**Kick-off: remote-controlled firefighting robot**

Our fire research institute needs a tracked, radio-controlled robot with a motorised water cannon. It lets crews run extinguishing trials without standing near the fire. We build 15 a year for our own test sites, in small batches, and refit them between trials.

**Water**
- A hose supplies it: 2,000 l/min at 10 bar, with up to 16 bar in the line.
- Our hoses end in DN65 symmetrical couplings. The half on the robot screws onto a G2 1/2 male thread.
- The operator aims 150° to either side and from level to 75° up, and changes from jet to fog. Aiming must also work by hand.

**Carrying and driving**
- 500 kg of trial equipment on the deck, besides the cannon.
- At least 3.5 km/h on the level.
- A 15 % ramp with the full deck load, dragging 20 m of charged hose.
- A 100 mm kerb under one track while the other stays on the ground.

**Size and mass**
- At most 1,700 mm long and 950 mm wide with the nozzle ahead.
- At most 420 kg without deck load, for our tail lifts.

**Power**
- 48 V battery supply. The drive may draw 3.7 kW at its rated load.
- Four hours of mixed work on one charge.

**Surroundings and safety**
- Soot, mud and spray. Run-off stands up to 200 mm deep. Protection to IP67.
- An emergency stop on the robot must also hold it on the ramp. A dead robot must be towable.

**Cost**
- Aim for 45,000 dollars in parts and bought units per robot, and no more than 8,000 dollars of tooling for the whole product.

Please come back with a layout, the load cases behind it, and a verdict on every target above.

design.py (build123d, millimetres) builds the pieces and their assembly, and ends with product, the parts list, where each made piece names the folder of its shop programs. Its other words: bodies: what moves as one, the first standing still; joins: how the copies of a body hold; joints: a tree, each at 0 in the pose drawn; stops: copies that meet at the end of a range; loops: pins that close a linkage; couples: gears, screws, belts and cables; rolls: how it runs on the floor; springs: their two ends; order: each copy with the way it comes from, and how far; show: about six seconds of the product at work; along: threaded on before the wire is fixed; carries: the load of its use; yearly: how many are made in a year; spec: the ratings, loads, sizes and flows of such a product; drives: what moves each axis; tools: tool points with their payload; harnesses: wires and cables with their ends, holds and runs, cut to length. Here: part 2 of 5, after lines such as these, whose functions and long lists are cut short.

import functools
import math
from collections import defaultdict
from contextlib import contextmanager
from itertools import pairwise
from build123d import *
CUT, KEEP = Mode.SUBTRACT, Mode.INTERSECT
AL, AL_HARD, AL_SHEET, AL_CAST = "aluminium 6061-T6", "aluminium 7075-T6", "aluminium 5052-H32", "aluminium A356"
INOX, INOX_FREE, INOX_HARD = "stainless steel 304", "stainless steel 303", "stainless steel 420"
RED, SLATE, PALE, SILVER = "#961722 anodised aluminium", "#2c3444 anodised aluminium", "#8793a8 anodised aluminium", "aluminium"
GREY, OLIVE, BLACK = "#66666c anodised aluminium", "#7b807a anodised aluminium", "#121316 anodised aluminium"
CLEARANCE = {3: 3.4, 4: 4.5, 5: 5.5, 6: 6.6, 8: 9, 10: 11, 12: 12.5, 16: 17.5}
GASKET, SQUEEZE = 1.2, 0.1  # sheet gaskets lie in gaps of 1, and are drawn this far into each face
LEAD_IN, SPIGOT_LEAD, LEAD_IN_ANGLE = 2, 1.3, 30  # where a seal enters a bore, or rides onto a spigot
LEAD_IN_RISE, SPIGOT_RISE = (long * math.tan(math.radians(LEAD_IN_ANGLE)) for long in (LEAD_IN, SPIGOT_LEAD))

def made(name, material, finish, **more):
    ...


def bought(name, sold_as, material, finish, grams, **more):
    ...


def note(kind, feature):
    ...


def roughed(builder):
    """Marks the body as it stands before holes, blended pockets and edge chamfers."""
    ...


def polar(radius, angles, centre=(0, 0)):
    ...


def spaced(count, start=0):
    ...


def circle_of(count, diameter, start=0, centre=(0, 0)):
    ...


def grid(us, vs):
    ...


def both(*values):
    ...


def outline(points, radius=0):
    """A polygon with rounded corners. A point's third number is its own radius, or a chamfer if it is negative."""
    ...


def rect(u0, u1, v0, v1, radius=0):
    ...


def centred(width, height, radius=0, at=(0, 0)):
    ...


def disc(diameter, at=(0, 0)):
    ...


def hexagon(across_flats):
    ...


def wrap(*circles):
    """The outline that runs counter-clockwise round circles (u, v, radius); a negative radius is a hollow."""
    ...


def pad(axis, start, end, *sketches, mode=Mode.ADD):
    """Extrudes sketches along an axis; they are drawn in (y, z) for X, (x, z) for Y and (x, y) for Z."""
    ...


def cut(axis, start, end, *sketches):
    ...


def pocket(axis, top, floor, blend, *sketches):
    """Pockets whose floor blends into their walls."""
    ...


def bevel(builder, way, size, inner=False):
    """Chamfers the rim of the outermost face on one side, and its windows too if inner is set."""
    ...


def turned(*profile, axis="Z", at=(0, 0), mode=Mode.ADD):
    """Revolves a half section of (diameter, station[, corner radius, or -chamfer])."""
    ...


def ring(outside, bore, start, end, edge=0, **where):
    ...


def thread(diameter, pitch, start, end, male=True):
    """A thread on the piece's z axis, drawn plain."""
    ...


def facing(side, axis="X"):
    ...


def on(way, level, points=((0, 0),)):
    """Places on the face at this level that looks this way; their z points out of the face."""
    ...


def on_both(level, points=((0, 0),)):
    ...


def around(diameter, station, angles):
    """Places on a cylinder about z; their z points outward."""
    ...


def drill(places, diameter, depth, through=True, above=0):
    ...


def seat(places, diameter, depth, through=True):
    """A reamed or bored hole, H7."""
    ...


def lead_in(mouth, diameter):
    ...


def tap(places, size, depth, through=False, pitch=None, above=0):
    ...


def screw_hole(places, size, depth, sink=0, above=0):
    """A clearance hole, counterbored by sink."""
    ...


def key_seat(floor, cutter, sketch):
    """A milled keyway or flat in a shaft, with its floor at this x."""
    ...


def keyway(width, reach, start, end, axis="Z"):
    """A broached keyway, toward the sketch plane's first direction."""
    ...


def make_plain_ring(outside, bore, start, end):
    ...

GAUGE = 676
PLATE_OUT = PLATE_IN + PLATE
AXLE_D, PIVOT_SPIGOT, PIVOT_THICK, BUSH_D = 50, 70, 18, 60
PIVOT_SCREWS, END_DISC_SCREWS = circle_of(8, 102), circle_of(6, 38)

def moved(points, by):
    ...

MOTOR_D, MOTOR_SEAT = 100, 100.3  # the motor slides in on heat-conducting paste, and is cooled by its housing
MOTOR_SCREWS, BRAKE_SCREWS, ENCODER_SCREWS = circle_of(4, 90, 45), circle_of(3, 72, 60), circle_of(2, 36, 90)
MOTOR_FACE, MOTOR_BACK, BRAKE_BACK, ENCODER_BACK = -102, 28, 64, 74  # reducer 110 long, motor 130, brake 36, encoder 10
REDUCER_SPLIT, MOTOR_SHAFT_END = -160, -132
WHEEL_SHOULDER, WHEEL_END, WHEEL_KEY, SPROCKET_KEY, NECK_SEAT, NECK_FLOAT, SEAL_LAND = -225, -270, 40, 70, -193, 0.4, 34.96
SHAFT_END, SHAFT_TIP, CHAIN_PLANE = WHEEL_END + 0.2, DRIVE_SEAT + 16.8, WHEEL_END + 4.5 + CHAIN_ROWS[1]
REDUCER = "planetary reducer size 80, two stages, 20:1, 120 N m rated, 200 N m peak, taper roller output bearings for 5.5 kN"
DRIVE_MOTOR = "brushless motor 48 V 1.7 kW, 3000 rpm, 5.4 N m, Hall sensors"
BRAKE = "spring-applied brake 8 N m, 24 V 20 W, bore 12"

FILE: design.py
@bought("Reducer output", REDUCER, "steel", "steel", 520)
def make_reducer_output():
    with BuildPart() as shaft:
        turned((0, SHAFT_END), (24.98, SHAFT_END, -0.5), (24.98, WHEEL_SHOULDER), (29.9, WHEEL_SHOULDER), (29.9, REDUCER_SPLIT), (0, REDUCER_SPLIT))
        pad("X", 8.5, 15.5, centred(7.98, WHEEL_KEY, 0.5, (0, (WHEEL_END + WHEEL_SHOULDER) / 2)))
        tap(on("-Z", SHAFT_END), 8, 16)
    return shaft.part


@bought("Reducer sun", REDUCER, "steel", "steel", 250)
def make_reducer_sun():
    with BuildPart() as sun:
        turned((0, REDUCER_SPLIT + 0.1), (29.9, REDUCER_SPLIT + 0.1), (29.9, MOTOR_FACE - 4), (14, MOTOR_FACE - 4), (14, MOTOR_SHAFT_END - 2), (0, MOTOR_SHAFT_END - 2))
        keyway(5, 9.3, MOTOR_SHAFT_END - 2, MOTOR_FACE)
    return sun.part


@bought("Motor stator", DRIVE_MOTOR, "aluminium", "black paint", 3700)
def make_motor_stator():
    with BuildPart() as case:
        turned((16, MOTOR_FACE - 3), (59.96, MOTOR_FACE - 3, -0.5), (59.96, MOTOR_FACE), (MOTOR_D, MOTOR_FACE, -1), (MOTOR_D, MOTOR_BACK, -1), (16, MOTOR_BACK),
               (16, MOTOR_BACK - 12), (56, MOTOR_BACK - 12), (56, MOTOR_FACE + 12), (16, MOTOR_FACE + 12))
        pad("Z", MOTOR_BACK - 14, MOTOR_BACK - 2, rect(45, 100, -10, 10, 3), centred(30, 48, 6, (104, 0)))  # lead outlet
        tap(on("-Z", MOTOR_FACE, MOTOR_SCREWS), 5, 10)
        tap(on("+Z", MOTOR_BACK, BRAKE_SCREWS), 4, 11)
    return case.part


@bought("Motor rotor", DRIVE_MOTOR, "steel", "steel", 1600)
def make_motor_rotor():
    with BuildPart() as rotor:
        turned((0, MOTOR_SHAFT_END), (13.98, MOTOR_SHAFT_END, -0.5), (13.98, MOTOR_FACE - 4), (15.9, MOTOR_FACE - 4), (15.9, MOTOR_FACE + 12.1), (55, MOTOR_FACE + 12.1), (55, MOTOR_BACK - 12.1),
               (15.9, MOTOR_BACK - 12.1), (15.9, MOTOR_BACK), (11.98, MOTOR_BACK), (11.98, ENCODER_BACK - 2, -0.5), (0, ENCODER_BACK - 2))
        pad("X", 5, 9, centred(4.98, 20, 2.4, (0, MOTOR_SHAFT_END + 12)))
        pad("X", 4, 7.5, centred(3.98, 10, 1.9, (0, MOTOR_BACK + 7)))
    return rotor.part


@bought("Brake body", BRAKE, "steel", "zinc steel", 1000)
def make_brake_body():
    with BuildPart() as brake:
        turned((62, MOTOR_BACK), (87, MOTOR_BACK), (87, BRAKE_BACK, -1), (20, BRAKE_BACK), (20, MOTOR_BACK + 14), (62, MOTOR_BACK + 14))
        screw_hole(on("+Z", BRAKE_BACK, BRAKE_SCREWS), 4, BRAKE_BACK - MOTOR_BACK, 4)
        tap(on("+Z", BRAKE_BACK, ENCODER_SCREWS), 3, 8)
    return brake.part


@bought("Brake disc", BRAKE, "steel", "grey steel", 150)
def make_brake_disc():
    with BuildPart() as rotor:
        ring(60, 12, MOTOR_BACK + 0.1, MOTOR_BACK + 13.9)
        keyway(4, 7.8, MOTOR_BACK, MOTOR_BACK + 14)
    return rotor.part


@bought("Motor encoder", "magnetic incremental encoder 5 V, 1024 lines, bore 12", "aluminium", "black plastic", 40)
def make_motor_encoder():
    with BuildPart() as encoder:
        ring(46, 12.4, BRAKE_BACK, ENCODER_BACK, 0.5)
        screw_hole(on("+Z", ENCODER_BACK, ENCODER_SCREWS), 3, ENCODER_BACK - BRAKE_BACK, 4)
    return encoder.part


@bought("Filler plug", "membrane breather plug M12 x 1.5, oil-repellent, aluminium, IP67", "aluminium", RED, 10)
def make_filler_plug():
    with BuildPart() as plug:
        pad("Z", 0, 7, hexagon(17))
        turned((0, -10), (12, -10), (12, 7), (7, 15), (0, 15))
        thread(12, 1.5, 0, -10)
    return plug.part


# ---------------------------------------------------------------- coil-over shock: z runs from the upper eye to the lower
# An emulsion damper: with its rod pushed home, the body is filled with oil to 5 ml short of full
# Four springs of 37 N/mm hold the hull with 225 N m a degree: the level jet's 1000 N m takes three fifths of the travel.
CAP_START, CAP_FLOOR, CAP_END, RING_AT, SPRING_START, BORE_END, BODY_END = 34, 66, 82, 132, 142, 182, 198
RING_THREAD, RING_THREAD_END = 56, 164  # the front ring is screwed on by as much as the track is taken up
SPRING_SEAT, PISTON, PISTON_CROWN = -70, -234, -242  # from the lower eye; the front piston stays clear of both ends at any take-up
SPRING_D, SPRING_WIRE, SPRING_COILS, SPRING_FREE = 76, 9, 6, {"front": 179, "rear": 191}
REAR_EXTENSION, BUMP_STOP, REBOUND_STOP = 35, 40, 25  # the rear shock ends the travel both ways, on rubber
SEAT_SPIGOT = 18  # stays inside the front spring, which goes slack while the bump stop is squashed
SHOCK_SHORTEST, SHOCK_LONGEST = BODY_END - SPRING_SEAT + SEAT_SPIGOT + BUMP_STOP, BORE_END - PISTON - REBOUND_STOP
ROD_END = "maintenance-free rod end, M12 male, 12 bore, 19 kN"


@made("Shock cap", AL, SLATE)
def make_shock_cap():
    with BuildPart() as cap:
        turned((0, CAP_START), (40, CAP_START), (76, CAP_START + 14), (76, CAP_END, -2), (52, CAP_END), (52, CAP_FLOOR + 3), (53, CAP_FLOOR + 3), (53, CAP_FLOOR), (0, CAP_FLOOR))
        thread(52, 1.5, CAP_END, CAP_FLOOR + 3, False)
        cut("Z", CAP_START, CAP_END - 8, *[disc(11, p) for p in circle_of(12, 82)])
        roughed(cap)
        tap(on("-Z", CAP_START), 12, 23)
    return cap.part


@made("Shock body", AL_HARD, "#46546e anodised aluminium")
def make_shock_body():
    with BuildPart() as body:
        turned((36, CAP_FLOOR), (45, CAP_FLOOR), (45, CAP_FLOOR + 2.4), (52, CAP_FLOOR + 2.4), (52, CAP_END - 3), (49, CAP_END - 3), (49, CAP_END + 0.2), (64, CAP_END + 0.2), (64, 122), (53, 122), (53, 126),
               (RING_THREAD, 126), (RING_THREAD, RING_THREAD_END), (50, RING_THREAD_END + 3), (50, BODY_END, -2), (18, BODY_END), (18, 192), (22.2, 192), (22.2, 188.6), (18, 188.6), (18, BORE_END), (36, BORE_END))
        thread(52, 1.5, CAP_FLOOR + 2.4, CAP_END - 3)
        thread(RING_THREAD, 1.5, RING_THREAD_END, 126)
    return body.part


@made("Preload ring", AL, SLATE)
def make_preload_ring():
    with BuildPart() as collar:
        turned((RING_THREAD, RING_AT), (80, RING_AT, -0.5), (80, SPRING_START, -0.5), (RING_THREAD, SPRING_START))
        thread(RING_THREAD, 1.5, SPRING_START, RING_AT, False)
        cut("Z", RING_AT, SPRING_START, *[disc(9, p) for p in circle_of(12, 82, 15)])
        roughed(collar)
        tap(around(80, RING_AT + 5, [0]), 4, 12.5, True)
    return collar.part


@made("Shock rod", INOX_FREE, "chrome")
def make_shock_rod():
    with BuildPart() as rod:
        turned((0, PISTON_CROWN), (35.9, PISTON_CROWN, -0.5), (35.9, PISTON, -0.5), (17.94, PISTON), (17.94, -35, -0.8), (0, -35))
        tap(on("+Z", -35), 12, 22)
        drill(on("-Z", PISTON_CROWN, circle_of(2, 30)), 2, PISTON - PISTON_CROWN)  # damping bores
    return rod.part


@made("Spring seat", AL, SLATE)
def make_spring_seat():
    with BuildPart() as cup:
        turned((18, SPRING_SEAT - SEAT_SPIGOT), (57, SPRING_SEAT - SEAT_SPIGOT, -1), (57, SPRING_SEAT), (76, SPRING_SEAT), (76, SPRING_SEAT + 5), (25, SPRING_SEAT + 14), (25, -27, -1), (12.2, -27), (12.2, -35), (18, -35))
    return cup.part


@bought("Bump stop", "rubber bump stop for an 18 mm damper rod, 44 x 40, 70 Shore A", "rubber NR", "black rubber", 59)
def make_bump_stop():
    return make_plain_ring(44, 17.4, SPRING_SEAT - SEAT_SPIGOT - BUMP_STOP, SPRING_SEAT - SEAT_SPIGOT)


@bought("Rebound stop", "oil-proof rebound buffer for an 18 mm damper rod, 27 x 25, 90 Shore A", "rubber NBR", "black rubber", 10)
def make_rebound_stop():
    return make_plain_ring(27, 17.4, PISTON, PISTON + REBOUND_STOP)


def shock_spring(length):
    with BuildPart() as spring:
        ring(SPRING_D, SPRING_D - 2 * SPRING_WIRE, 0, length + SPRING_SEAT - SPRING_START)
    return spring.part


@made("Front spring", "spring steel", "#c9c8c0 paint")
def make_front_spring():
    return shock_spring(shock_length("front"))


@made("Rear spring", "spring steel", "#c9c8c0 paint")
def make_rear_spring():
    return shock_spring(shock_length("rear"))


@bought("Rod end body", ROD_END, "zinc steel", "zinc steel", 59)
def make_rod_end_body():
    with BuildPart() as eye:
        pad("X", -6, 6, disc(32))
        ring(12, 0, 17, 54)
        ring(11, 0, 13, 17)
        Sphere(11.15, mode=CUT)
        thread(12, 1.75, 54, 21)
    return eye.part


@bought("Rod end ball", ROD_END, "bearing steel", "chrome", 26)
def make_rod_end_ball():
    with BuildPart() as ball:
        Sphere(11.1, rotation=(0, 90, 0))
        ring(30, 12.02, -8, 8, axis="X", mode=KEEP)
    return ball.part


@made("Shock extension", AL_HARD, "#46546e anodised aluminium")
def make_shock_extension():
    with BuildPart() as extension:
        turned((0, CAP_START - REAR_EXTENSION), (30, CAP_START - REAR_EXTENSION), (56, 14, 4), (56, CAP_START, -2), (9.4, CAP_START), (9.4, CAP_START + 3.5), (12, CAP_START + 3.5), (12, 54, -1), (0, 54))
        thread(12, 1.75, 54, CAP_START + 3.5)
        tap(on("-Z", CAP_START - REAR_EXTENSION), 12, 23)
    return extension.part


# ================================================================ HULL: origin on the rock axis, in the middle
HULL_PITCH = 3
HULL_HALF, WALL_IN, LOWER_IN, WALL_ROUNDS = 252, 232, 220, (6, 3)
HULL_FRONT, HULL_REAR, NOSE_BACK, NOSE_FACE, REAR_IN = -552, 392, -524, -574, 372
BELLY, FLOOR, WALL_FOOT, LOWER_TOP, WALL_TOP = 27, 33, 195, 215, 332
DECK_FOOT, DECK_EDGE, DECK_TOP, DECK_SCREW_SEAT = WALL_TOP, 362, 407, 352
DECK_LAND, DECK_REBATE, DECK_FOAM = 4, 2, 3  # the deck's rim sits on the walls, and squeezes the foam behind it by a third
TOP_HALF, TOP_FRONT, TOP_REAR = 180, -403, 346
DECK_LOAD = 5000  # 500 kg of equipment besides the monitor
BOW_FACE, BOW_POCKET, BOW_ROWS = -540, 6, ((134, 180), (80, 43))  # each row of pockets from its edge by the tow plate
BOW_REBATE, BOW_WEB, BOW_BACK, BOW_LIP = -530, -527, -515, 214  # walls and floor end in the bow's rebate
BOW_SEAM = (BOW_REBATE + BOW_BACK) / 2
BOW_SCREWS, BELLY_SCREWS, LIP_SCREWS = grid([BOW_SEAM], (50, 92, 134, 176)), grid((-176, -88, 0, 88, 176), [BOW_SEAM]), grid(both(44, 132, 204), [205])
TOW_Z, TOW_SIZE, TOW_THICK = 106, (280, 46), 15
TOW_SCREWS = grid(both(65, 109), [114])
TOW_EYE_AT, TOW_EYE_D, TOW_EYE_HALF, TOW_EYE_Z = (0, -580), 18, 25, (106, 122)  # for a shackle with a 16 pin, level with the screws
WALL_DOWELS, DRAIN_AT = grid((290, -340), [205]), (0, -452)
DOWEL_SLOT_LONG, DOWEL_SLOT_WIDE = 8, 6.05  # the rear dowel locates a side wall; the front one stands in a slot, and only keeps it level
BULKHEADS, BULKHEAD_THICK, BULKHEAD_SCREWS = (-84, 220), 10, (70, 165)
LAP_SCREWS = grid((345, 210, 95, 60, -25, -60, -250, -420, -490), [205])
NOSE_SCREWS, REAR_SCREWS = grid([-538], (218, 262, 305)), grid([382], (225, 265, 305))
TRANSOM_SCREWS = grid(both(226), (60, 120, 180))
FLOOR_EDGE_SCREWS = (340, 240, 140, 40, -40, -140, -240, -340, -440)
FLOOR_END_SCREWS, BULKHEAD_FEET = (-160, -80, 80, 160), both(200)
DECK_SIDE_SCREWS = [362 - 81 * k for k in range(11)]
DECK_FRONT_SCREWS, DECK_REAR_SCREWS = grid(both(97, 162, 220), [-538]), grid(both(60, 180), [382])
PIVOT_PLATE_SCREWS = grid(both(42), (70, 120, 170))
MOUNT_AT, MOUNT_PIN, MOUNT_HALF, MOUNT_THICK, MOUNT_OUT, MOUNT_SCREWS = (-57, 283), 115, 129, 26, 150, both(30, 88)
HATCH_Y, HATCH_SIZE, HATCH_THICK = -228, (344, 312), 5
HATCH_SCREWS = moved(grid(both(160), (-93, 0, 93)) + grid((-120, -60, 0, 60, 120), both(144)), (0, HATCH_Y))
PANEL_Y, PANEL_SIZE, PANEL_THICK = 288, (320, 116), 4
RELEASE_SOCKET = [(110, 270)]
PANEL_SCREWS, PANEL_GLANDS = moved(grid(both(150), [0]) + grid(both(45, 135), both(50)), (0, PANEL_Y)), grid((-124, -86), [268])
PAN_AXIS, WELL_FLOOR, WELL_UNDER = (0, 73), 395, 378
PEDESTAL_SCREWS, FEED_SCREWS = circle_of(8, 236, 28), circle_of(6, 110)
INLET_Z, INLET_SCREWS, FEED_D, FEED_WALL, FEED_BEND = 115, grid(both(30), both(54)), 76.1, 3, 120
FEED_START, FEED_END = 625, 355  # the hose is coupled behind the chain cases
LAMP_X, LAMP_Z, LAMP_SIZE, LAMP_FLOOR, LAMP_SCREW, NOSE_HOLLOW, EYE_X = 122, 291, (132, 32), -557, 45, -548, 205
NOSE_CHIN, NOSE_BROW, NOSE_SLOPE, NOSE_CORNER, NOSE_ROUND = 218, 352, 17, (32, 16), 24
VENT_FOOT, VENT_TOP, VENT_LEAN, VENT_WIDE, VENT_PITCH, VENT_FIRST, VENT_DEEP = 243, 266, 20, 16, 27, 13, 4
LAMP_BEVEL, CAMERA_SCREWS = 3, circle_of(8, 62, 22.5)
BOX_HALF, BOX_BACK, BOX_FOOT, BOX_TOP, BOX_PORT_Y, BOX_GLAND, BOX_WHIP = 150, 452, 222, 330, 422, 65, 122
BOX_SCREWS = grid(both(50, 143), (BOX_FOOT + 7, BOX_TOP - 12))
ISOLATOR_AT, CHARGE_SOCKET_AT, FLANGE_SIZE, FLANGE_SCREWS, VENT_AT = (172, 85), (-172, 85), 68, circle_of(4, 76, 45), (-105, 70)
CHARGE_GUARD_AT, CHARGE_GUARD_SIZE = (0, 201), (90, 40, 26)
RADIO_AT, RADIO_SCREWS = (188, 262), grid([0], both(42))
ACTION_CAMERA_AT, SIDE_POCKET_FLOOR = (208, -352), 364
TRAY_TOP, TRAY_SCREWS = 41, grid(both(175), (-60, 165, 315))
PACK_SIZE, PACKS = (135, 116, 280), moved(grid(both(75), both(65)), (0, HATCH_Y))
CRADLE_SCREWS, CRADLE_THICK = moved(grid(both(156), both(110)) + circle_of(4, 50), (0, HATCH_Y)), 20  # the inner four take the stud's pull


def feet(size):
    return grid(both(size[0] / 2 - 6), both(size[1] / 2 - 6))


def side_wall(side):
    low, high, face = 218, 315, functools.partial(on, facing(side), side * HULL_HALF)
    panes = [[(368, high), (305, high), (222, low), (368, low)], [(288, high), (150, high), (150, 295), (212, 226)], [(128, high), (88, high), (88, low), (200, low)],
             [(-200, high), (-222, high), (-268, 268), (-228, low), (-200, low)], [(-240, high), (-345, high), (-345, 300), (-298, 256)],
             [(-372, high), (-430, high), (-430, low), (-342, low), (-308, 248)], [(-442, high), (-505, high), (-505, low), (-442, low)]]
    for foot, top in (low, 266), (298, 319):  # above and below the shock mount
        panes += [[(76, top), (-42, top), (-22, foot), (76, foot)], [(-60, top), (-135, top), (-135, foot), (-40, foot)], [(-147, top), (-188, top), (-188, foot), (-147, foot)]]
    with BuildPart() as wall:
        pad("Z", WALL_FOOT, WALL_TOP, outline([(side * WALL_IN, HULL_FRONT, 0), (side * HULL_HALF, HULL_FRONT, WALL_ROUNDS[0]), (side * HULL_HALF, HULL_REAR, WALL_ROUNDS[1]), (side * WALL_IN, HULL_REAR, 0)]))
        roughed(wall)
        pocket("X", side * HULL_HALF, side * (HULL_HALF - 6), 3, *[outline(p, 6.5) for p in panes])
        screw_hole(face(LAP_SCREWS + NOSE_SCREWS + REAR_SCREWS), 6, HULL_HALF - WALL_IN, 7)
        screw_hole(face(moved(grid(MOUNT_SCREWS, [0]), MOUNT_AT)), 8, HULL_HALF - WALL_IN)
        seat(on(facing(-side), side * WALL_IN, WALL_DOWELS), 6, 8, False)
        tap(on("+Z", WALL_TOP, grid([side * 241], DECK_SIDE_SCREWS)), 5, 11)
    return wall.part


@made("Side wall left", AL, RED)
def make_side_wall_left():
    return side_wall(1)


@made("Side wall right", AL, RED)
def make_side_wall_right():
    return side_wall(-1)


def dowel_slot():
    return centred(DOWEL_SLOT_LONG, DOWEL_SLOT_WIDE, DOWEL_SLOT_WIDE / 2, WALL_DOWELS[1])


@made("Lower wall", AL, SLATE)
def make_lower_wall():
    thick = WALL_IN - LOWER_IN
    face = functools.partial(on, "+X", thick / 2)
    with BuildPart() as wall:
        pad("X", -thick / 2, thick / 2, outline([(REAR_IN, FLOOR), (REAR_IN, LOWER_TOP), (NOSE_BACK + 20, LOWER_TOP), (NOSE_BACK + 6, WALL_FOOT, 10.5), (BOW_REBATE, WALL_FOOT), (BOW_REBATE, FLOOR)]))
        roughed(wall)
        seat(face(WALL_DOWELS[:1]), 6, thick)
        cut("X", -thick / 2, thick / 2, dowel_slot())
        tap(face(LAP_SCREWS), 6, thick, True)
        tap(face(PIVOT_PLATE_SCREWS), 8, thick, True)
        screw_hole(face(BOW_SCREWS), 6, thick)
        screw_hole(face(grid(BULKHEADS, BULKHEAD_SCREWS)), 5, thick)
        tap(on("-Z", FLOOR, grid([0], FLOOR_EDGE_SCREWS)) + on("+Y", REAR_IN, [(0, z) for x, z in TRANSOM_SCREWS if x > 0]), 6, 13)
    return wall.part


def floor_screws():
    return grid(both((WALL_IN + LOWER_IN) / 2), FLOOR_EDGE_SCREWS) + grid(FLOOR_END_SCREWS, [(REAR_IN + HULL_REAR) / 2])


@made("Floor", AL, SLATE)
def make_floor():
    with BuildPart() as floor:
        pad("Z", BELLY, FLOOR, rect(-WALL_IN, WALL_IN, BOW_REBATE, HULL_REAR, 2))
        cut("Z", BELLY, FLOOR, *[disc(CLEARANCE[6], p) for p in floor_screws() + TRAY_SCREWS + CRADLE_SCREWS], *[disc(6, p) for p in grid(BULKHEAD_FEET, BULKHEADS) + BELLY_SCREWS])
        roughed(floor)
        tap(on("-Z", BELLY, [DRAIN_AT]), 16, FLOOR - BELLY, True, 1.5)
    return floor.part


def trapezes(near, far):
    """Four pockets across the bow, symmetric about its middle; their slanting ribs make a diamond round the tow plate."""
    half = [[(12, near), (106, near), (50, far), (12, far)], [(122, near), (208, near), (208, far), (66, far)]]
    return [outline([(s * x, z) for x, z in pane], 6.5) for pane in half for s in (-1, 1)]


@made("Bow plate", AL, SLATE)
def make_bow_plate():
    with BuildPart() as plate:
        pad("Y", BOW_FACE, BOW_REBATE, rect(-WALL_IN, WALL_IN, BELLY, WALL_FOOT))
        pad("Y", BOW_REBATE, BOW_BACK, rect(-LOWER_IN, LOWER_IN, FLOOR, WALL_FOOT))
        pad("Y", NOSE_BACK, BOW_BACK, rect(-LOWER_IN, LOWER_IN, WALL_FOOT, BOW_LIP))
        cut("Y", BOW_WEB, BOW_BACK, rect(-198, 198, 52, 186, 12))
        roughed(plate)
        pocket("Y", BOW_FACE, BOW_FACE + BOW_POCKET, 3, *[pane for row in BOW_ROWS for pane in trapezes(*row)])
        screw_hole(on("-Y", BOW_FACE, TOW_SCREWS), 6, BOW_WEB - BOW_FACE)
        screw_hole(on("-Y", NOSE_BACK, LIP_SCREWS), 5, BOW_BACK - NOSE_BACK)
        tap(on_both(LOWER_IN, BOW_SCREWS), 6, 15)
        tap(on("-Z", FLOOR, BELLY_SCREWS), 5, 11)
    return plate.part


@made("Tow plate", AL, BLACK)
def make_tow_plate():
    with BuildPart() as plate:
        pad("Y", BOW_FACE - TOW_THICK, BOW_FACE, centred(*TOW_SIZE, 8, (0, TOW_Z)))
        pad("Z", *TOW_EYE_Z, rect(-TOW_EYE_HALF, TOW_EYE_HALF, TOW_EYE_AT[1] - TOW_EYE_HALF, BOW_FACE - 1, 12))
        roughed(plate)
        screw_hole(on("-Y", BOW_FACE - TOW_THICK, TOW_SCREWS), 6, TOW_THICK)
        drill(on("+Z", TOW_EYE_Z[1], [TOW_EYE_AT]), TOW_EYE_D, TOW_EYE_Z[1] - TOW_EYE_Z[0])
    return plate.part


@made("Tow doubler", INOX, "stainless steel")
def make_tow_doubler():  # takes the screws of a blade or hitch behind the bow
    with BuildPart() as bar:
        pad("Y", BOW_WEB, BOW_WEB + 8, centred(240, 22, 3, (0, TOW_SCREWS[0][1])))
        roughed(bar)
        tap(on("+Y", BOW_WEB + 8, TOW_SCREWS), 6, 8, True)
    return bar.part


def nose_panel():
    """The raised panel's outline: its corners are cut off and rounded."""
    wide, high = NOSE_CORNER
    side = [(WALL_IN - wide, NOSE_CHIN), (WALL_IN, NOSE_CHIN + high), (WALL_IN, NOSE_BROW - high), (WALL_IN - wide, NOSE_BROW)]
    return outline(side + [(-x, z) for x, z in reversed(side)], NOSE_ROUND)

def lamp_windows():
    return [centred(LAMP_SIZE[0] + 1, LAMP_SIZE[1] + 1, 4.5, (x, LAMP_Z)) for x in both(LAMP_X)]


def vents(middle):
    """Six slots under a lamp lean toward its middle, where the inner two meet."""
    def slot(x):
        return [(x, VENT_FOOT), (x + VENT_WIDE, VENT_FOOT), (x + VENT_WIDE - VENT_LEAN, VENT_TOP), (x - VENT_LEAN, VENT_TOP)]
    leg, crotch = slot(VENT_FIRST)[:3], VENT_FOOT + (VENT_TOP - VENT_FOOT) * VENT_FIRST / VENT_LEAN
    shapes = [[(s * x, z) for x, z in slot(VENT_FIRST + k * VENT_PITCH)] for k in (1, 2) for s in (-1, 1)]
    return [outline(moved(shape, (middle, 0)), 2.5) for shape in shapes + [leg + [(-x, z) for x, z in reversed(leg)] + [(0, crotch)]]]


@made("Nose", AL, RED)
def make_nose():
    with BuildPart() as nose:
        pad("Y", HULL_FRONT, NOSE_BACK, rect(-WALL_IN, WALL_IN, WALL_FOOT, WALL_TOP))
        pad("Y", NOSE_FACE, HULL_FRONT, nose_panel())
        cut("Y", NOSE_HOLLOW, NOSE_BACK, rect(-200, 200, 230, 310, 12))
        cut("Y", NOSE_FACE, LAMP_FLOOR, *lamp_windows())
        cut("Y", NOSE_FACE, NOSE_FACE + VENT_DEEP, *vents(-LAMP_X), *vents(LAMP_X))
        roughed(nose)
        chamfer(nose.faces().sort_by(Axis.Y)[0].outer_wire().edges(), NOSE_SLOPE)
        chamfer(nose.faces().sort_by(Axis.Y)[0].inner_wires().sort_by(SortBy.LENGTH)[-2:].edges(), LAMP_BEVEL)
        drill(on("-Y", LAMP_FLOOR, grid(both(LAMP_X), [LAMP_Z])), 14, NOSE_HOLLOW - LAMP_FLOOR)
        screw_hole(on("-Y", LAMP_FLOOR, grid(both(LAMP_X - LAMP_SCREW, LAMP_X + LAMP_SCREW), [LAMP_Z])), 4, NOSE_HOLLOW - LAMP_FLOOR)
        drill(on("-Y", NOSE_FACE, [(0, LAMP_Z)]), 32, NOSE_HOLLOW - NOSE_FACE)
        tap(on("-Y", NOSE_FACE, moved(CAMERA_SCREWS, (0, LAMP_Z))), 3, 8)
        tap(on("-Y", NOSE_FACE, grid(both(EYE_X), [LAMP_Z])), 8, 15)
        tap(on_both(WALL_IN, NOSE_SCREWS), 6, 14)
        tap(on("+Y", NOSE_BACK, LIP_SCREWS), 5, 12)
        tap(on("+Z", WALL_TOP, DECK_FRONT_SCREWS), 5, 11)
    return nose.part


@made("Rear wall", AL, RED)
def make_rear_wall():
    thick, face = HULL_REAR - REAR_IN, functools.partial(on, "+Y", HULL_REAR)
    with BuildPart() as wall:
        pad("Y", REAR_IN, HULL_REAR, rect(-WALL_IN, WALL_IN, FLOOR, WALL_TOP))
        cut("Y", REAR_IN, HULL_REAR, rect(-134, 134, BOX_FOOT + 16, BOX_TOP - 22, 12))
        roughed(wall)
        pocket("Y", HULL_REAR, HULL_REAR - 14, 3, *[rect(s * 82, s * 210, 128, 210, 10) for s in (-1, 1)])
        drill(face([(0, INLET_Z)]), 82, thick)
        drill(face([ISOLATOR_AT, CHARGE_SOCKET_AT]), 50, thick)
        tap(face(moved(INLET_SCREWS, (0, INLET_Z))), 6, 13)
        screw_hole(face(TRANSOM_SCREWS), 6, thick)
        screw_hole(face(BOX_SCREWS + moved(FLANGE_SCREWS, ISOLATOR_AT) + moved(FLANGE_SCREWS, CHARGE_SOCKET_AT)), 5, thick)
        tap(face([VENT_AT]), 25, thick, True, 1.5)
        tap(on("-Y", REAR_IN, [p for s in (-1, 1) for p in moved(RADIO_SCREWS, (s * RADIO_AT[0], RADIO_AT[1]))] + moved(feet(CHARGE_GUARD_SIZE), CHARGE_GUARD_AT)), 4, 10)
        tap(on_both(WALL_IN, REAR_SCREWS), 6, 14)
        tap(on("-Z", FLOOR, grid(FLOOR_END_SCREWS, [REAR_IN + thick / 2])), 6, 13)
        tap(on("+Z", WALL_TOP, DECK_REAR_SCREWS), 5, 11)
    return wall.part


@made("Bulkhead", AL, SILVER)
def make_bulkhead():
    half = [(150, 285, 25), (186, 200, 25), (186, FLOOR), (LOWER_IN, FLOOR), (LOWER_IN, DECK_FOOT, 3)]
    with BuildPart() as frame:
        pad("Y", -BULKHEAD_THICK / 2, BULKHEAD_THICK / 2, outline(half + [(-p[0], *p[1:]) for p in reversed(half)]))
        roughed(frame)
        tap(on_both(LOWER_IN, grid([0], BULKHEAD_SCREWS)) + on("-Z", FLOOR, grid(BULKHEAD_FEET, [0])), 5, 12)
    return frame.part


def deck_screws():
    return grid(both(241), DECK_SIDE_SCREWS) + DECK_FRONT_SCREWS + DECK_REAR_SCREWS


def deck_rim(inset, radius):
    return rect(inset - HULL_HALF, HULL_HALF - inset, HULL_FRONT + inset, HULL_REAR - inset, radius)


@made("Deck", AL, RED)
def make_deck():
    side_panes = [[(229, 368), (188, 345), (188, 190), (216, 108), (229, 108)], [(188, 122), (188, -128), (229, -115), (229, 42)],
                  [(188, -142), (188, -215), (218, -290), (231, -262), (231, -130)], [(188, -280), (188, -375), (216, -450), (230, -450), (230, -322)]]
    front_panes = [[(10, -418), (98, -418), (110, -470), (88, -520), (16, -520)], [(112, -418), (170, -418), (216, -520), (103, -520), (124, -470)]]

    def pairs(panes):
        return [outline([(s * x, y) for x, y in pane], 6.5) for pane in panes for s in (-1, 1)]

    def bays(half, front, rear):  # hollows between the ribs over the bulkheads
        return [rect(-half, half, a, b, 20) for a, b in ((front, BULKHEADS[0] - 8), (BULKHEADS[0] + 8, BULKHEADS[1] - 8), (BULKHEADS[1] + 8, rear))]
    with BuildPart() as deck:
        pad("Z", DECK_FOOT, DECK_TOP, rect(-HULL_HALF, HULL_HALF, HULL_FRONT + 0.2, HULL_REAR, 6))
        pad("Y", HULL_FRONT, HULL_REAR, outline([(-HULL_HALF, DECK_FOOT), (HULL_HALF, DECK_FOOT), (HULL_HALF, DECK_EDGE), (TOP_HALF, DECK_TOP), (-TOP_HALF, DECK_TOP), (-HULL_HALF, DECK_EDGE)]), mode=KEEP)
        pad("X", -HULL_HALF, HULL_HALF, outline([(HULL_FRONT, DECK_FOOT), (HULL_REAR, DECK_FOOT), (HULL_REAR, DECK_EDGE), (TOP_REAR, DECK_TOP), (TOP_FRONT, DECK_TOP), (HULL_FRONT, DECK_EDGE)]), mode=KEEP)
        cut("Z", DECK_FOOT, 356, *bays(228, -520, 368))
        cut("Z", DECK_FOOT, DECK_FOOT + DECK_REBATE, Face(deck_rim(DECK_LAND, 11).outer_wire(), rect(-226, 226, -518, 366, 20).wires()))
        cut("Z", DECK_FOOT, WELL_UNDER, *bays(172, TOP_FRONT + 6, TOP_REAR))
        cut("Z", WELL_FLOOR, DECK_TOP, centred(326, 278, 12, PAN_AXIS))
        cut("Z", DECK_FOOT, DECK_TOP, centred(HATCH_SIZE[0] - 46, HATCH_SIZE[1] - 46, 15, (0, HATCH_Y)), centred(PANEL_SIZE[0] - 38, PANEL_SIZE[1] - 36, 15, (0, PANEL_Y)), disc(81, PAN_AXIS))
        roughed(deck)
        pocket("Z", DECK_TOP, SIDE_POCKET_FLOOR, 3, *pairs(side_panes + front_panes))
        screw_hole(on("+Z", DECK_SCREW_SEAT, deck_screws()), 5, DECK_SCREW_SEAT - DECK_FOOT, above=28)
        screw_hole(on("+Z", WELL_FLOOR, moved(FEED_SCREWS, PAN_AXIS)), 6, WELL_FLOOR - WELL_UNDER)
        tap(on("+Z", WELL_FLOOR, moved(PEDESTAL_SCREWS, PAN_AXIS)), 8, 11)
        tap(on("+Z", DECK_TOP, HATCH_SCREWS + PANEL_SCREWS), 5, 13)
        tap(on("+Z", SIDE_POCKET_FLOOR, moved(grid([0], both(18)), ACTION_CAMERA_AT)), 4, 8, True)
    return deck.part


def flat_gasket(outside, inside, screws, size=5, thick=GASKET, squeeze=SQUEEZE):
    with BuildPart() as gasket:
        pad("Z", -squeeze, thick - squeeze, outside)
        cut("Z", -squeeze, thick - squeeze, inside, *[disc(CLEARANCE[size], p) for p in screws])
    return gasket.part


@made("Deck gasket", "foam", "black rubber", flexible=True)
def make_deck_gasket():  # closed-cell EPDM
    return flat_gasket(deck_rim(DECK_LAND + 0.5, 11), rect(-WALL_IN, WALL_IN, NOSE_BACK, REAR_IN, 3), deck_screws(), thick=DECK_FOAM, squeeze=(DECK_FOAM - DECK_REBATE) / 2)


@made("Lamp gasket", "rubber EPDM", "black rubber", flexible=True)
def make_lamp_gasket():
    return flat_gasket(centred(*LAMP_SIZE, 4), disc(14), grid(both(LAMP_SCREW), [0]), 4)


@made("Flange gasket", "rubber EPDM", "black rubber", flexible=True)
def make_flange_gasket():  # under the isolator and the charging socket
    return flat_gasket(centred(FLANGE_SIZE, FLANGE_SIZE, 6), disc(50), FLANGE_SCREWS)


@made("Feed gasket", "rubber EPDM", "black rubber", flexible=True)
def make_feed_gasket():  # shuts the pedestal's hollow off from the hull
    return flat_gasket(disc(129), disc(81), FEED_SCREWS, 6)


@made("Hatch gasket", "rubber EPDM", "black rubber", flexible=True)
def make_hatch_gasket():
    return flat_gasket(centred(*HATCH_SIZE, 42, (0, HATCH_Y)), centred(HATCH_SIZE[0] - 44, HATCH_SIZE[1] - 44, 16, (0, HATCH_Y)), HATCH_SCREWS)


@made("Connector plate gasket", "rubber EPDM", "black rubber", flexible=True)
def make_connector_plate_gasket():
    return flat_gasket(centred(*PANEL_SIZE, 8, (0, PANEL_Y)), centred(PANEL_SIZE[0] - 36, PANEL_SIZE[1] - 34, 16, (0, PANEL_Y)), PANEL_SCREWS)


@made("Hatch", AL, PALE)
def make_hatch():
    arrows = [[(8, 128), (142, 128), (142, 58), (75, 113), (8, 58)], [(8, 38), (75, 93), (142, 38), (142, -25), (75, 30), (8, -25)], [(8, -47), (75, 8), (142, -47), (142, -122), (8, -122)]]
    with BuildPart() as hatch:
        pad("Z", 0, HATCH_THICK, centred(*HATCH_SIZE, 42, (0, HATCH_Y)))
        cut("Z", HATCH_THICK - 2, HATCH_THICK, *[outline([(s * x, HATCH_Y + y) for x, y in arrow], 5.5) for arrow in arrows for s in (-1, 1)])
        roughed(hatch)
        bevel(hatch, "+Z", 1)
        screw_hole(on("+Z", HATCH_THICK, HATCH_SCREWS), 5, HATCH_THICK)
    return hatch.part


@made("Connector plate", AL, PALE)
def make_connector_plate():
    with BuildPart() as plate:
        pad("Z", 0, PANEL_THICK, centred(*PANEL_SIZE, 8, (0, PANEL_Y)))
        cut("Z", 0, PANEL_THICK, *[disc(CLEARANCE[5], p) for p in PANEL_SCREWS])
        roughed(plate)
        tap(on("+Z", PANEL_THICK, PANEL_GLANDS + RELEASE_SOCKET), 16, PANEL_THICK, True, 1.5)
    return plate.part


@made("Pivot plate", AL_HARD, SLATE)
def make_pivot_plate():
    with BuildPart() as plate:
        pad("X", WALL_IN, HULL_HALF, wrap((0, 0, 44), (52, 60, 12), (52, 180, 12), (-52, 180, 12), (-52, 60, 12)))
        roughed(plate)
        pocket("X", HULL_HALF, HULL_HALF - 10, 3, rect(-26, 26, 55, 180, 10))
        seat(on("+X", HULL_HALF), AXLE_D, HULL_HALF - WALL_IN)
        screw_hole(on("+X", HULL_HALF, PIVOT_PLATE_SCREWS), 8, HULL_HALF - WALL_IN, 10)
        tap(on("-Z", -44, [((WALL_IN + HULL_HALF) / 2, 0)]), 10, 20, True)
    return plate.part


AXLE_HALF, AXLE_BORE = GAUGE / 2 + PLATE_OUT + 12.2, 26


@made("Rock axle", INOX_HARD, "stainless steel")
def make_rock_axle():
    with BuildPart() as axle:
        ring(AXLE_D - 0.08, AXLE_BORE, -AXLE_HALF, AXLE_HALF, axis="X")
        tap(on_both(AXLE_HALF, END_DISC_SCREWS), 5, 11)
    return axle.part


@made("Thrust ring", "acetal (POM)", "black plastic")
def make_thrust_ring():  # faced on fitting to 0.4 of end float
    with BuildPart() as spacer:
        ring(68, AXLE_D + 0.3, HULL_HALF, GAUGE - AXLE_HALF, 0.5)
    return spacer.part


@made("Shock mount", AL_HARD, "#46546e anodised aluminium")
def make_shock_mount():
    """Origin on the side wall; its window is a carrying handle."""
    eye, pins = GAUGE / 2 - HULL_HALF, grid(both(MOUNT_PIN), [0])
    with BuildPart() as mount:
        pad("Z", -MOUNT_THICK / 2, MOUNT_THICK / 2, rect(0, MOUNT_OUT, -MOUNT_HALF, MOUNT_HALF, 4))
        cut("Z", -MOUNT_THICK, MOUNT_THICK, rect(28, 126, -72, 72, 20), *[rect(eye - 8.1, eye + 8.1, s * 94, s * 140, 5.5) for s in (-1, 1)])
        roughed(mount)
        bevel(mount, "+Z", 2.5, inner=True)
        bevel(mount, "-Z", 2.5, inner=True)
        screw_hole(on("+X", MOUNT_OUT, pins), 12, MOUNT_OUT - eye, 16)
        tap(on("+X", eye - 8.1, pins), 12, 27)
        tap(on("-X", 0, grid(MOUNT_SCREWS, [0])), 8, 17)
    return mount.part


@made("Rear box", AL, RED)
def make_rear_box():
    hollow = [(136, BOX_FOOT + 14), (136, BOX_TOP - 18), (28, BOX_TOP - 18, 1), (28, BOX_TOP - 5)]
    with BuildPart() as box:
        pad("Y", HULL_REAR, BOX_BACK, rect(-BOX_HALF, BOX_HALF, BOX_FOOT, BOX_TOP, 6))
        cut("Y", HULL_REAR, BOX_BACK - 5, outline(hollow + [(-p[0], *p[1:]) for p in reversed(hollow)], 11))
        roughed(box)
        drill(on("+Z", BOX_TOP, [(0, BOX_PORT_Y)]), 22.3, 5)
        tap(on("-Y", HULL_REAR, BOX_SCREWS), 5, 12)
        tap(on("+Z", BOX_TOP, grid(both(BOX_GLAND), [BOX_PORT_Y])), 25, 18, True, 1.5)
        tap(on("+Z", BOX_TOP, grid(both(BOX_WHIP), [BOX_PORT_Y])), 12, 19, True, 1.5)
    return box.part


@made("Camera bezel", AL, "#1d222c anodised aluminium")
def make_camera_bezel():
    with BuildPart() as bezel:
        pad("Z", 0, 20, centred(74, 74, 24))
        cut("Z", 14, 20, *[disc(10, p) for p in circle_of(4, 79)])
        cut("Z", 0, 14.6, disc(50.2))
        cut("Z", 0, 20, disc(44))
        roughed(bezel)
        screw_hole(on("+Z", 20, CAMERA_SCREWS), 3, 20, 5)
    return bezel.part


@bought("Drive camera", "flanged HD camera 24 V 3 W, IP67", "aluminium", "black plastic", 110)
def make_drive_camera():
    with BuildPart() as camera:
        turned((0, -40), (31.8, -40, -1), (31.8, 0), (50, 0), (50, 10), (42, 10), (24, 3), (18, 3), (18, 8, 4), (0, 8))
    return camera.part


@bought("Camera window", "borosilicate sight glass 50 x 3", "glass", "clear", 13)
def make_camera_window():
    return make_plain_ring(50, 0, 10, 13)


@bought("LED bar", "LED light bar 24 V 15 W, five lenses, IP67", "PC", "#d9dde2 plastic", 120)
def make_led_bar():
    with BuildPart() as lamp:
        pad("Z", 0, 17, centred(*LAMP_SIZE, 4))
        cut("Z", 15, 17, centred(LAMP_SIZE[0] - 8, LAMP_SIZE[1] - 6, 2))
        for k in range(-2, 3):
            turned((8, 10), (21, 15), (8, 15), at=(24 * k, 0), mode=CUT)
        pad("Z", -12, 0, disc(12))
        tap(on("-Z", 0, grid(both(LAMP_SCREW), [0])), 4, 8)
    return lamp.part


@bought("Eye bolt", "lifting eye M8 to DIN 580, A2", "stainless steel", "stainless steel", 60)
def make_eye_bolt():
    with BuildPart() as eye:
        turned((0, -13), (8, -13), (8, 0), (20, 0), (20, 3), (13, 7), (0, 7))
        with Locations(Location((0, 0, 19), (0, 90, 0))):
            Torus(14, 4)
        thread(8, 1.25, 0, -13)
    return eye.part


@bought("Whip antenna", "flexible whip antenna 400 mm with swivel foot, M12 x 1.5 stud and SMA socket", "rubber", "black rubber", 70, flexible=True)
def make_whip_antenna():
    knee = Plane(Location((0, 0, 40), (-2, 9, 0)))
    with BuildPart() as whip:
        turned((0, -22), (12, -22), (12, 0), (20, 0), (20, 44, 4), (0, 44))
        add([Solid.make_cone(6, 2.5, 75, knee), Solid.make_cylinder(2.2, 350, knee), Solid.make_cone(3, 5, 18, knee.offset(345))])
        thread(12, 1.5, 0, -22)
    return whip.part


@bought("Action camera", "action camera in its waterproof housing, with own cell", "PC", "#b9bdc0 plastic", 136)
def make_action_camera():
    with BuildPart() as camera:
        pad("Y", -12, 16, rect(-35, 35, 44, 96, 7))
        pad("Y", 16, 24, centred(32, 32, 5, (-15, 77)))
        pad("Y", 24, 27, disc(22, (-15, 77)))
        pad("Y", 16, 22, disc(11, (20, 58)))
        pad("Z", 96, 100, disc(11, (20, 4)), rect(-30, 4, -12, 13, 3))
        pad("X", -39, 0, disc(10, (3, 62)))
        pad("X", -8, 8, outline([(-7, 3), (7, 3), (7, 46), (-7, 46)]))
        pad("X", 0, 19, disc(13, (0, 32)))
        pad("Z", 0, 4, centred(22, 48, 5))
        screw_hole(on("+Z", 4, grid([0], both(18))), 4, 4)
    return camera.part


@bought("Action camera door", "action camera in its waterproof housing, with own cell", "PC", "black plastic", 40)
def make_action_camera_door():
    with BuildPart() as door:
        pad("Y", -26, -12, rect(-34, 34, 45, 95, 7))
        bevel(door, "-Y", 3)
    return door.part


# ---------------------------------------------------------------- feed pipe
INLET_THREAD = (75.2, 2.309)  # ISO 228 G2 1/2
INLET_END, COLLAR_LOCK = FEED_START + 35, 21


@made("Feed pipe", INOX, "stainless steel")
def make_feed_pipe():
    with BuildPart() as pipe:
        with BuildLine(Plane.YZ) as centre_line:
            FilletPolyline((FEED_START, INLET_Z), (PAN_AXIS[1], INLET_Z), (PAN_AXIS[1], FEED_END), radius=FEED_BEND)
        with BuildSketch(Plane(on("+Y", FEED_START, [(0, INLET_Z)])[0])):
            Circle(FEED_D / 2)
            Circle(FEED_D / 2 - FEED_WALL, mode=CUT)
        sweep(path=centre_line.wire())
    return pipe.part


@made("Inlet fitting", INOX, "stainless steel")
def make_inlet_fitting():
    """Origin on its sealing face. Its weld is dressed flush, so that the collar passes."""
    (size, pitch), butt = INLET_THREAD, FEED_START - INLET_END
    with BuildPart() as fitting:
        turned((66, butt - 6), (69.6, butt - 6, -0.5), (69.6, butt), (FEED_D, butt, -1.5), (FEED_D, -25, -0.5), (71, -25), (71, -19), (size, -19), (size, 0, -1.5), (62, 0, -0.5), (62, butt + 6))
        thread(size, pitch, 0, -19)
    return fitting.part


@made("Inlet collar", AL, RED)
def make_inlet_collar():
    """It slides on the pipe and floats 2 each way on the rear wall; its screws are tightened after the deck's, so the weldment isn't strained."""
    with BuildPart() as collar:
        turned((84.7, 0, -1), (150, 0, -0.5), (150, 12, -1), (100, 12, 1), (100, 28, -1), (FEED_D + 0.5, 28, -0.5), (FEED_D + 0.5, 5.6), (84.7, 5.6))
        drill(on("-Z", 0, INLET_SCREWS), 10, 12)
        tap(around(100, COLLAR_LOCK, spaced(3, 30)), 8, 12, True)
    return collar.part


@made("Deck fitting", INOX, "stainless steel")
def make_deck_fitting():
    grooves = [p for z in (428, 438) for p in ((79.9, z), (75.2, z), (75.2, z + 4), (79.9, z + 4))]
    with BuildPart() as fitting:
        turned((FEED_D + 0.5, FEED_END - 10, -0.5), (86, FEED_END - 10, -1), (86, WELL_UNDER - 12), (130, WELL_UNDER - 12, -1), (130, WELL_UNDER - 1, -0.5), (79.9, WELL_UNDER - 1), *grooves, (79.9, 448, -1.5),
               (68, 448, -0.5), (68, FEED_END), (FEED_D + 0.5, FEED_END))
        tap(on("+Z", WELL_UNDER - 1, FEED_SCREWS), 6, 11, True)
    return fitting.part


@bought("Hose coupling", "symmetrical (Guillemin) half coupling DN65, EN 14420-8, female G2 1/2 with seal, 16 bar", "aluminium", "aluminium", 430)
def make_hose_coupling():
    size, pitch = INLET_THREAD
    with BuildPart() as coupling:
        turned((size, -20), (90, -20, -1), (90, 8), (104, 8, -2), (104, 24, -2), (88, 24), (88, 34), (62, 34), (62, 0), (size, 0))
        pad("Y", -14, 14, *[outline([(s * x, z) for x, z in ((43, 22), (51, 22), (51, 44), (55, 44), (55, 51), (45, 51), (45, 33), (43, 33))]) for s in (-1, 1)])
        thread(size, pitch, -20, 0, False)
    return coupling.part


# ---------------------------------------------------------------- glands
def gland(size, bore, spanner, height, reach):
    with BuildPart() as body:
        turned((bore, -reach), (size, -reach), (size, 0), (spanner * 0.85, 0), (spanner * 0.85, height, 1.5), (bore, height))
        for start, end in (0, 0.2), (0.35, 0.8):
            pad("Z", start * height, end * height, hexagon(spanner))
        cut("Z", 0, height, disc(bore))
        thread(size, 1.5, 0, -reach)
    return body.part


@bought("Conduit gland", "conduit gland M25 x 1.5 for corrugated conduit 21, IP68", "PA6", "#b4b6b8 plastic", 22)
def make_conduit_gland():
    return gland(25, 21.8, 30, 24, 9)


@bought("Cable gland M16", "nylon dome gland M16 x 1.5 for cable 4.5 to 10, IP68", "PA6", "black plastic", 7)
def make_cable_gland_m16():
    return gland(16, 6.3, 20, 26, 8)


@bought("Cable gland M12", "nickel-plated brass gland M12 x 1.5 for cable 3.5 to 7, IP68", "brass", "chrome", 12)
def make_cable_gland_m12():
    return gland(12, 6.3, 14, 20, 6)


@bought("Long gland M12", "nickel-plated brass gland M12 x 1.5 with strain relief, for cable 3.5 to 7, IP68", "brass", "chrome", 26)
def make_long_gland_m12():
    return gland(12, 6.3, 17, 40, 6)


@bought("Split gland M20", "split cable gland M20 x 1.5 for a cable of 6 to 7 with its plug on", "PA6", "black plastic", 12)
def make_split_gland_m20():
    return gland(20, 6.3, 24, 22, 7)


def round_socket():
    with BuildPart() as body:
        pad("Z", 0, 4, hexagon(18))
        turned((0, -8), (16, -8), (16, 4), (14, 4), (14, 13, -0.5), (0, 13))
        thread(16, 1.5, 0, -8)
    return body.part


@bought("Power socket M12", "panel connector M12 power, T-coded, 63 V 12 A, with leads, M16 x 1.5, IP67", "brass", "chrome", 18)
def make_power_socket_m12():
    return round_socket()


@bought("Signal socket M12", "panel connector M12, A-coded, 4 poles, 4 A, Micro-Fit header behind, M16 x 1.5, IP67", "brass", "chrome", 16)
def make_signal_socket_m12():
    return round_socket()


@bought("Socket cap", "sealing cap for an M12 panel connector", "rubber NBR", "black rubber", 3)
def make_socket_cap():
    with BuildPart() as cap:
        turned((13, 5), (17, 5), (17, 16, 1.5), (0, 16), (0, 13), (13, 13))
    return cap.part


# ================================================================ MONITOR: z is the pan axis, with heights as in the hull
PAN_ANGLE, TILT_ANGLE, PAN_LIMIT, TILT_LIMITS = 8, 31, 170, (-15, 85)
PEDESTAL_SEAT, PEDESTAL_TOP, FLANGE_TOP, HUB_TOP, RISER_TOP = 411, 458, 482, 510, 575
RISER_LOCK_AT, RISER_LOCKS = 498, (20, 110)  # set screws against the pan torque; their dimples are drilled with the riser screwed home
FLANGE_BOLTS = circle_of(3, 184, 50)
PAN_PLANE, HEAD_Z, HEAD_BEND, HEAD_MOUTH, HEAD_BOSS_X, HEAD_BOSS = 664, 786, 48, -149, -59, 52
TILT_Y, TILT_Z, TILT_PLANE, TILT_WORM_SLOPE = -143, 662, -120, 5
PIPE_D, BORE, SPIGOT, SPIGOT_LONG, SEAL_STEP = 82, 66, 84, 22, (79.2, 4)
SPIGOT_CLEAR = 0.3  # a spigot with a shoulder seats on that, and stays this far off its socket's floor
LOOP_BEND, LOOP_CORNERS, OUTLET_BEND = 46, (72, 27), 50  # the loop's corners stand this far out from the tilt swivel's mouth
LOOP_SPAN = math.hypot(TILT_Y, HEAD_Z - TILT_Z)
LOCK_SCREWS, LOCK_FROM_MOUTH, LOCK_DEPTH = spaced(8, 22.5), 10, 3
BEAD_D, BEAD_LONG, RUN_OUT, WELD_SPIGOT = 92, 7, 9, 10  # head and loop are each welded into their swivel's housing at a bead
JOINT_D, JOINT_HUB_D, JOINT_HUB, HEAD_FLANGE, LOOP_FLANGE, JOINT_SCREWS = 110, 90, 6, 14, 10, circle_of(12, 100, 15)  # and bolted to each other
JOINT_SEAL_D, JOINT_SEAL_DEEP = 76, 2.3
BOSS_SCREWS = grid([HEAD_BOSS_X], (HEAD_Z - 11, HEAD_Z + 11))
# swivel: z is its axis, the worm lies along x at z = 0
SWIVEL_D, SWIVEL_NECK, SWIVEL_FOOT, SWIVEL_TOP, SWIVEL_COVER, SWIVEL_SCREWS = 132, 108, -33, 64, 15, circle_of(8, 121, 22.5)
COVER_SEAL, LOWER_RACE, UPPER_RACE, SPINDLE_NECK, SPINDLE_SEAL, SPINDLE_END = -43, -34, 12, 31, 37, 41
WORM_MODULE, WHEEL_TEETH, WORM_PITCH_D, WHEEL_HALF = 2, 50, 24, 7
WORM_LEAD = math.pi * WORM_MODULE
WORM_Y = (WORM_MODULE * WHEEL_TEETH + WORM_PITCH_D) / 2
BARREL_D, BARREL_HALF, BARREL_END, BARREL_SPIGOT, WORM_RACE, WORM_HALF = 46, 58, 72, 40, 62, 16
SWELL_D, SWELL_HALF = 52, 52  # the barrel swells round the worm
SADDLE_HALF, SADDLE_ROOT, SADDLE_TOP, SADDLE_SIDE, SADDLE_ROUND = 38, 30, 90, 30, 10  # and a rounded saddle ties it to the drum
WORM_DRIVEN_END, WORM_FREE_END, WORM_KEY = 88, -100, 80
BARREL_LOCK_AT, BARREL_LOCK_DEPTH, WORM_SEAL, WEEP_SEAT = BARREL_HALF + 7, 2, (74.5, 79.5), 59
WEEP_PORT, GREASE_PORT = on("-Y", -WEEP_SEAT, [(0, UPPER_RACE + 13.5)]), on("+Y", SADDLE_TOP - 1.5)
ADAPTER_END, ADAPTER_SCREWS, CAN_START, CAN_FACE, CAN_OFFSET = 92, grid(both(18), both(18)), 100, 112, (0, 14)
CAN_END = 313  # short enough for the nozzle's bumper to pass the tilt motor with the sleeve drawn back
GEARMOTOR_SCREWS, CAN_GLAND = [(-15, 34), (15, 34), (0, 39)], (36, 14)
KNOB_SHAFT_END = -280
GUIDE_TOP, GUIDE_THICK, GUIDE_GLANDS = SWIVEL_FOOT - SWIVEL_COVER, 5, grid((15, -15), [104])
COLLAR_TOP, COLLAR_LOCK_AT, COLLAR_LOCKS, STOP_PIN_R, STOP_PIN_D = GUIDE_TOP - GUIDE_THICK - 0.5, -76, (20, 140), 48, 5


def seal_groove(land, floor, at):
    return [(land, at - 1.7), (floor, at - 1.7), (floor, at + 1.7), (land, at + 1.7)]


def spindle_end():
    """The half section that both swivel spindles end in: the gearbox's seal, bearing seats, circlip groove and the water's seal."""
    clip = UPPER_RACE + 10
    return [*seal_groove(86, 82, COVER_SEAL), (86, LOWER_RACE), (80.01, LOWER_RACE), (80.01, clip), (76.5, clip), (76.5, clip + 2.65), (80.01, clip + 2.65), (80.01, SPINDLE_NECK, -0.4),
            (75.9, SPINDLE_NECK), *seal_groove(75.9, 72, SPINDLE_SEAL), (75.9, SPINDLE_END, -0.8), (64, SPINDLE_END, -0.5)]


def spigot_nose(floor, clear=0):
    """The half section of a turned spigot's end, which points to -z, at its socket's floor."""
    (d, long), tip = SEAL_STEP, floor + clear
    return [(d - 2 * SPIGOT_RISE, tip), (d, tip + SPIGOT_LEAD), (d, floor + long), (SPIGOT - 0.08, floor + long, -0.4)]


def spindle_keyway():
    key_seat(36.5, 8, centred(10, 28, 5, (0, -6)))


def revolved(place, *profile):
    """A half section of (diameter, station[, corner radius]), revolved about this place's z."""
    return Solid.revolve(outline([(p[0] / 2, *p[1:]) for p in profile]).moved(Plane.XZ.location), 360, Axis.Z).moved(place)


def cast_bead(place):
    add(revolved(place, (0, 0), (BEAD_D, 0), (BEAD_D, -BEAD_LONG, 6), (PIPE_D - 2, -BEAD_LONG - RUN_OUT), (0, -BEAD_LONG - RUN_OUT)))


def cast_flange(place, thick):
    hub = -thick - JOINT_HUB
    add(revolved(place, (0, 0), (JOINT_D, 0), (JOINT_D, -thick), (JOINT_HUB_D, -thick), (JOINT_HUB_D, hub, 3), (PIPE_D - 2, hub - RUN_OUT), (0, hub - RUN_OUT)))


def add_spigot(place):
    """A machined spigot that centres a bend for welding; it stands on this place."""
    add(Solid.make_cylinder(SPIGOT / 2 - 0.1, WELD_SPIGOT, Plane(place)))
    note("ends", dict(place=place, length=WELD_SPIGOT, steps=[(SPIGOT - 0.2, WELD_SPIGOT)], outside=BEAD_D))


def face_flange(place, thick):
    """A flange is machined on its face, and on its back under the screws."""
    note("ends", dict(place=place, length=0, steps=[], outside=JOINT_D, back=thick))


def lock_places(mouth, diameter):
    """The radial set screws of a socket whose mouth is at this place, z pointing out of it."""
    return [mouth * p for p in around(diameter, -LOCK_FROM_MOUTH, LOCK_SCREWS)]


def cut_socket(mouth, outside):
    note("ends", dict(place=mouth, length=0, steps=[], outside=outside))
    seat([mouth], SPIGOT, SPIGOT_LONG, False)
    lead_in(mouth, SPIGOT)
    tap(lock_places(mouth, outside), 6, (outside - SPIGOT) / 2 + 0.5, True)


def tube_along(path, diameter):
    return Solid.sweep(Face(Wire.make_circle(diameter / 2, Plane(path @ 0, z_dir=path % 0))), path)


def waterway(corners, radius):
    """A centre line in the plane y = 0 through corners (x, z), with a bend at each."""
    points, edges = [Vector(x, 0, z) for x, z in corners], []
    here = points[0]
    for corner, after in zip(points[1:], points[2:]):
        leg = radius / math.tan(math.radians((here - corner).get_angle(after - corner)) / 2)
        back, ahead = (here - corner).normalized() * leg, (after - corner).normalized() * leg
        if (corner + back - here).length > 1e-6:
            edges.append(Edge.make_line(here, corner + back))
        edges.append(Edge.make_tangent_arc(corner + back, -back, here := corner + ahead))
    return Wire(edges + ([Edge.make_line(here, points[-1])] if (points[-1] - here).length > 1e-6 else []))


def head_line(past=(0, 0)):
    return waterway([(0, PAN_PLANE + SWIVEL_TOP - past[0]), (0, HEAD_Z), (HEAD_MOUTH - past[1], HEAD_Z)], HEAD_BEND)


def loop_line(past=(0, 0)):
    """Origin on the tilt swivel's mouth, z along the tilt axis."""
    return waterway([(0, -past[0]), (0, LOOP_CORNERS[0]), (LOOP_SPAN, LOOP_CORNERS[1]), (LOOP_SPAN, TILT_PLANE - SWIVEL_TOP - HEAD_MOUTH - past[1])], LOOP_BEND)


def outlet_line(past=(0, 0)):
    """Origin on the tilt axis, z along the nozzle."""
    return waterway([(-OUTLET_BEND - SPIGOT_LONG + 2 - past[0], 0), (0, 0), (0, OUTLET_BEND + SPIGOT_LONG + past[1])], OUTLET_BEND)


def line_ends(path):
    return [Plane(path @ t, x_dir=(0, 1, 0), z_dir=(path % t) * (2 * t - 1)).location for t in (0, 1)]


FLIP = Rot(180, 0, 0)
HEAD_JOINT = line_ends(head_line())[1]
TILT_SWIVEL = Plane((TILT_PLANE, TILT_Y, TILT_Z), x_dir=(0, *polar(-1, [TILT_WORM_SLOPE])[0]), z_dir=(-1, 0, 0)).location
LOOP = Plane((TILT_PLANE - SWIVEL_TOP, TILT_Y, TILT_Z), x_dir=(0, -TILT_Y, HEAD_Z - TILT_Z), z_dir=(-1, 0, 0)).location
NOZZLE = Location((0, TILT_Y, TILT_Z), (90 - TILT_ANGLE, 0, 0))


@made("Pedestal", AL, SLATE)
def make_pedestal():
    with BuildPart() as pedestal:
        turned((170, WELL_FLOOR + 2.4), (178, WELL_FLOOR + 2.4), (178, WELL_FLOOR), (274, WELL_FLOOR, -1), (274, 420), (226, 452), (204, 452), (204, PEDESTAL_TOP), (90, PEDESTAL_TOP, -0.5), (90, 450), (80, 450), (80, 420, -2), (170, 420))
        cut("Z", PEDESTAL_SEAT, PEDESTAL_TOP, *[disc(64, p) for p in circle_of(8, 278, 28)])
        cut("Z", 436, PEDESTAL_TOP, *[outline([(106, -20), (145, -5), (145, 5), (106, 20)], 5.5).moved(Rot(0, 0, a)) for a in spaced(8, 50.5)])
        roughed(pedestal)
        screw_hole(on("+Z", PEDESTAL_SEAT, PEDESTAL_SCREWS), 8, PEDESTAL_SEAT - WELL_FLOOR)
        tap(on("+Z", PEDESTAL_TOP, FLANGE_BOLTS), 16, 24)
        drill(around(274, DECK_TOP + 5, [95.5]), 5, 53)  # water that passes the pipe's seals weeps out here
    return pedestal.part

@made("Base flange", AL, SILVER)
def make_base_flange():
    tip = 450 + SPIGOT_CLEAR
    with BuildPart() as flange:
        turned((BORE, tip), (82, tip), (82, 452.4), (89.9, 452.4), (89.9, PEDESTAL_TOP), (216, PEDESTAL_TOP, -1), (216, FLANGE_TOP, -2), (120, FLANGE_TOP, 3), (114, HUB_TOP), (100, HUB_TOP),
               (100, 488), (101, 488), (101, 484), (BORE, 484))
        thread(100, 2, HUB_TOP, 488, False)
        screw_hole(on("+Z", FLANGE_TOP, FLANGE_BOLTS), 16, FLANGE_TOP - PEDESTAL_TOP)
        tap(around(118, RISER_LOCK_AT, RISER_LOCKS), 6, 10.5, True)
    return flange.part
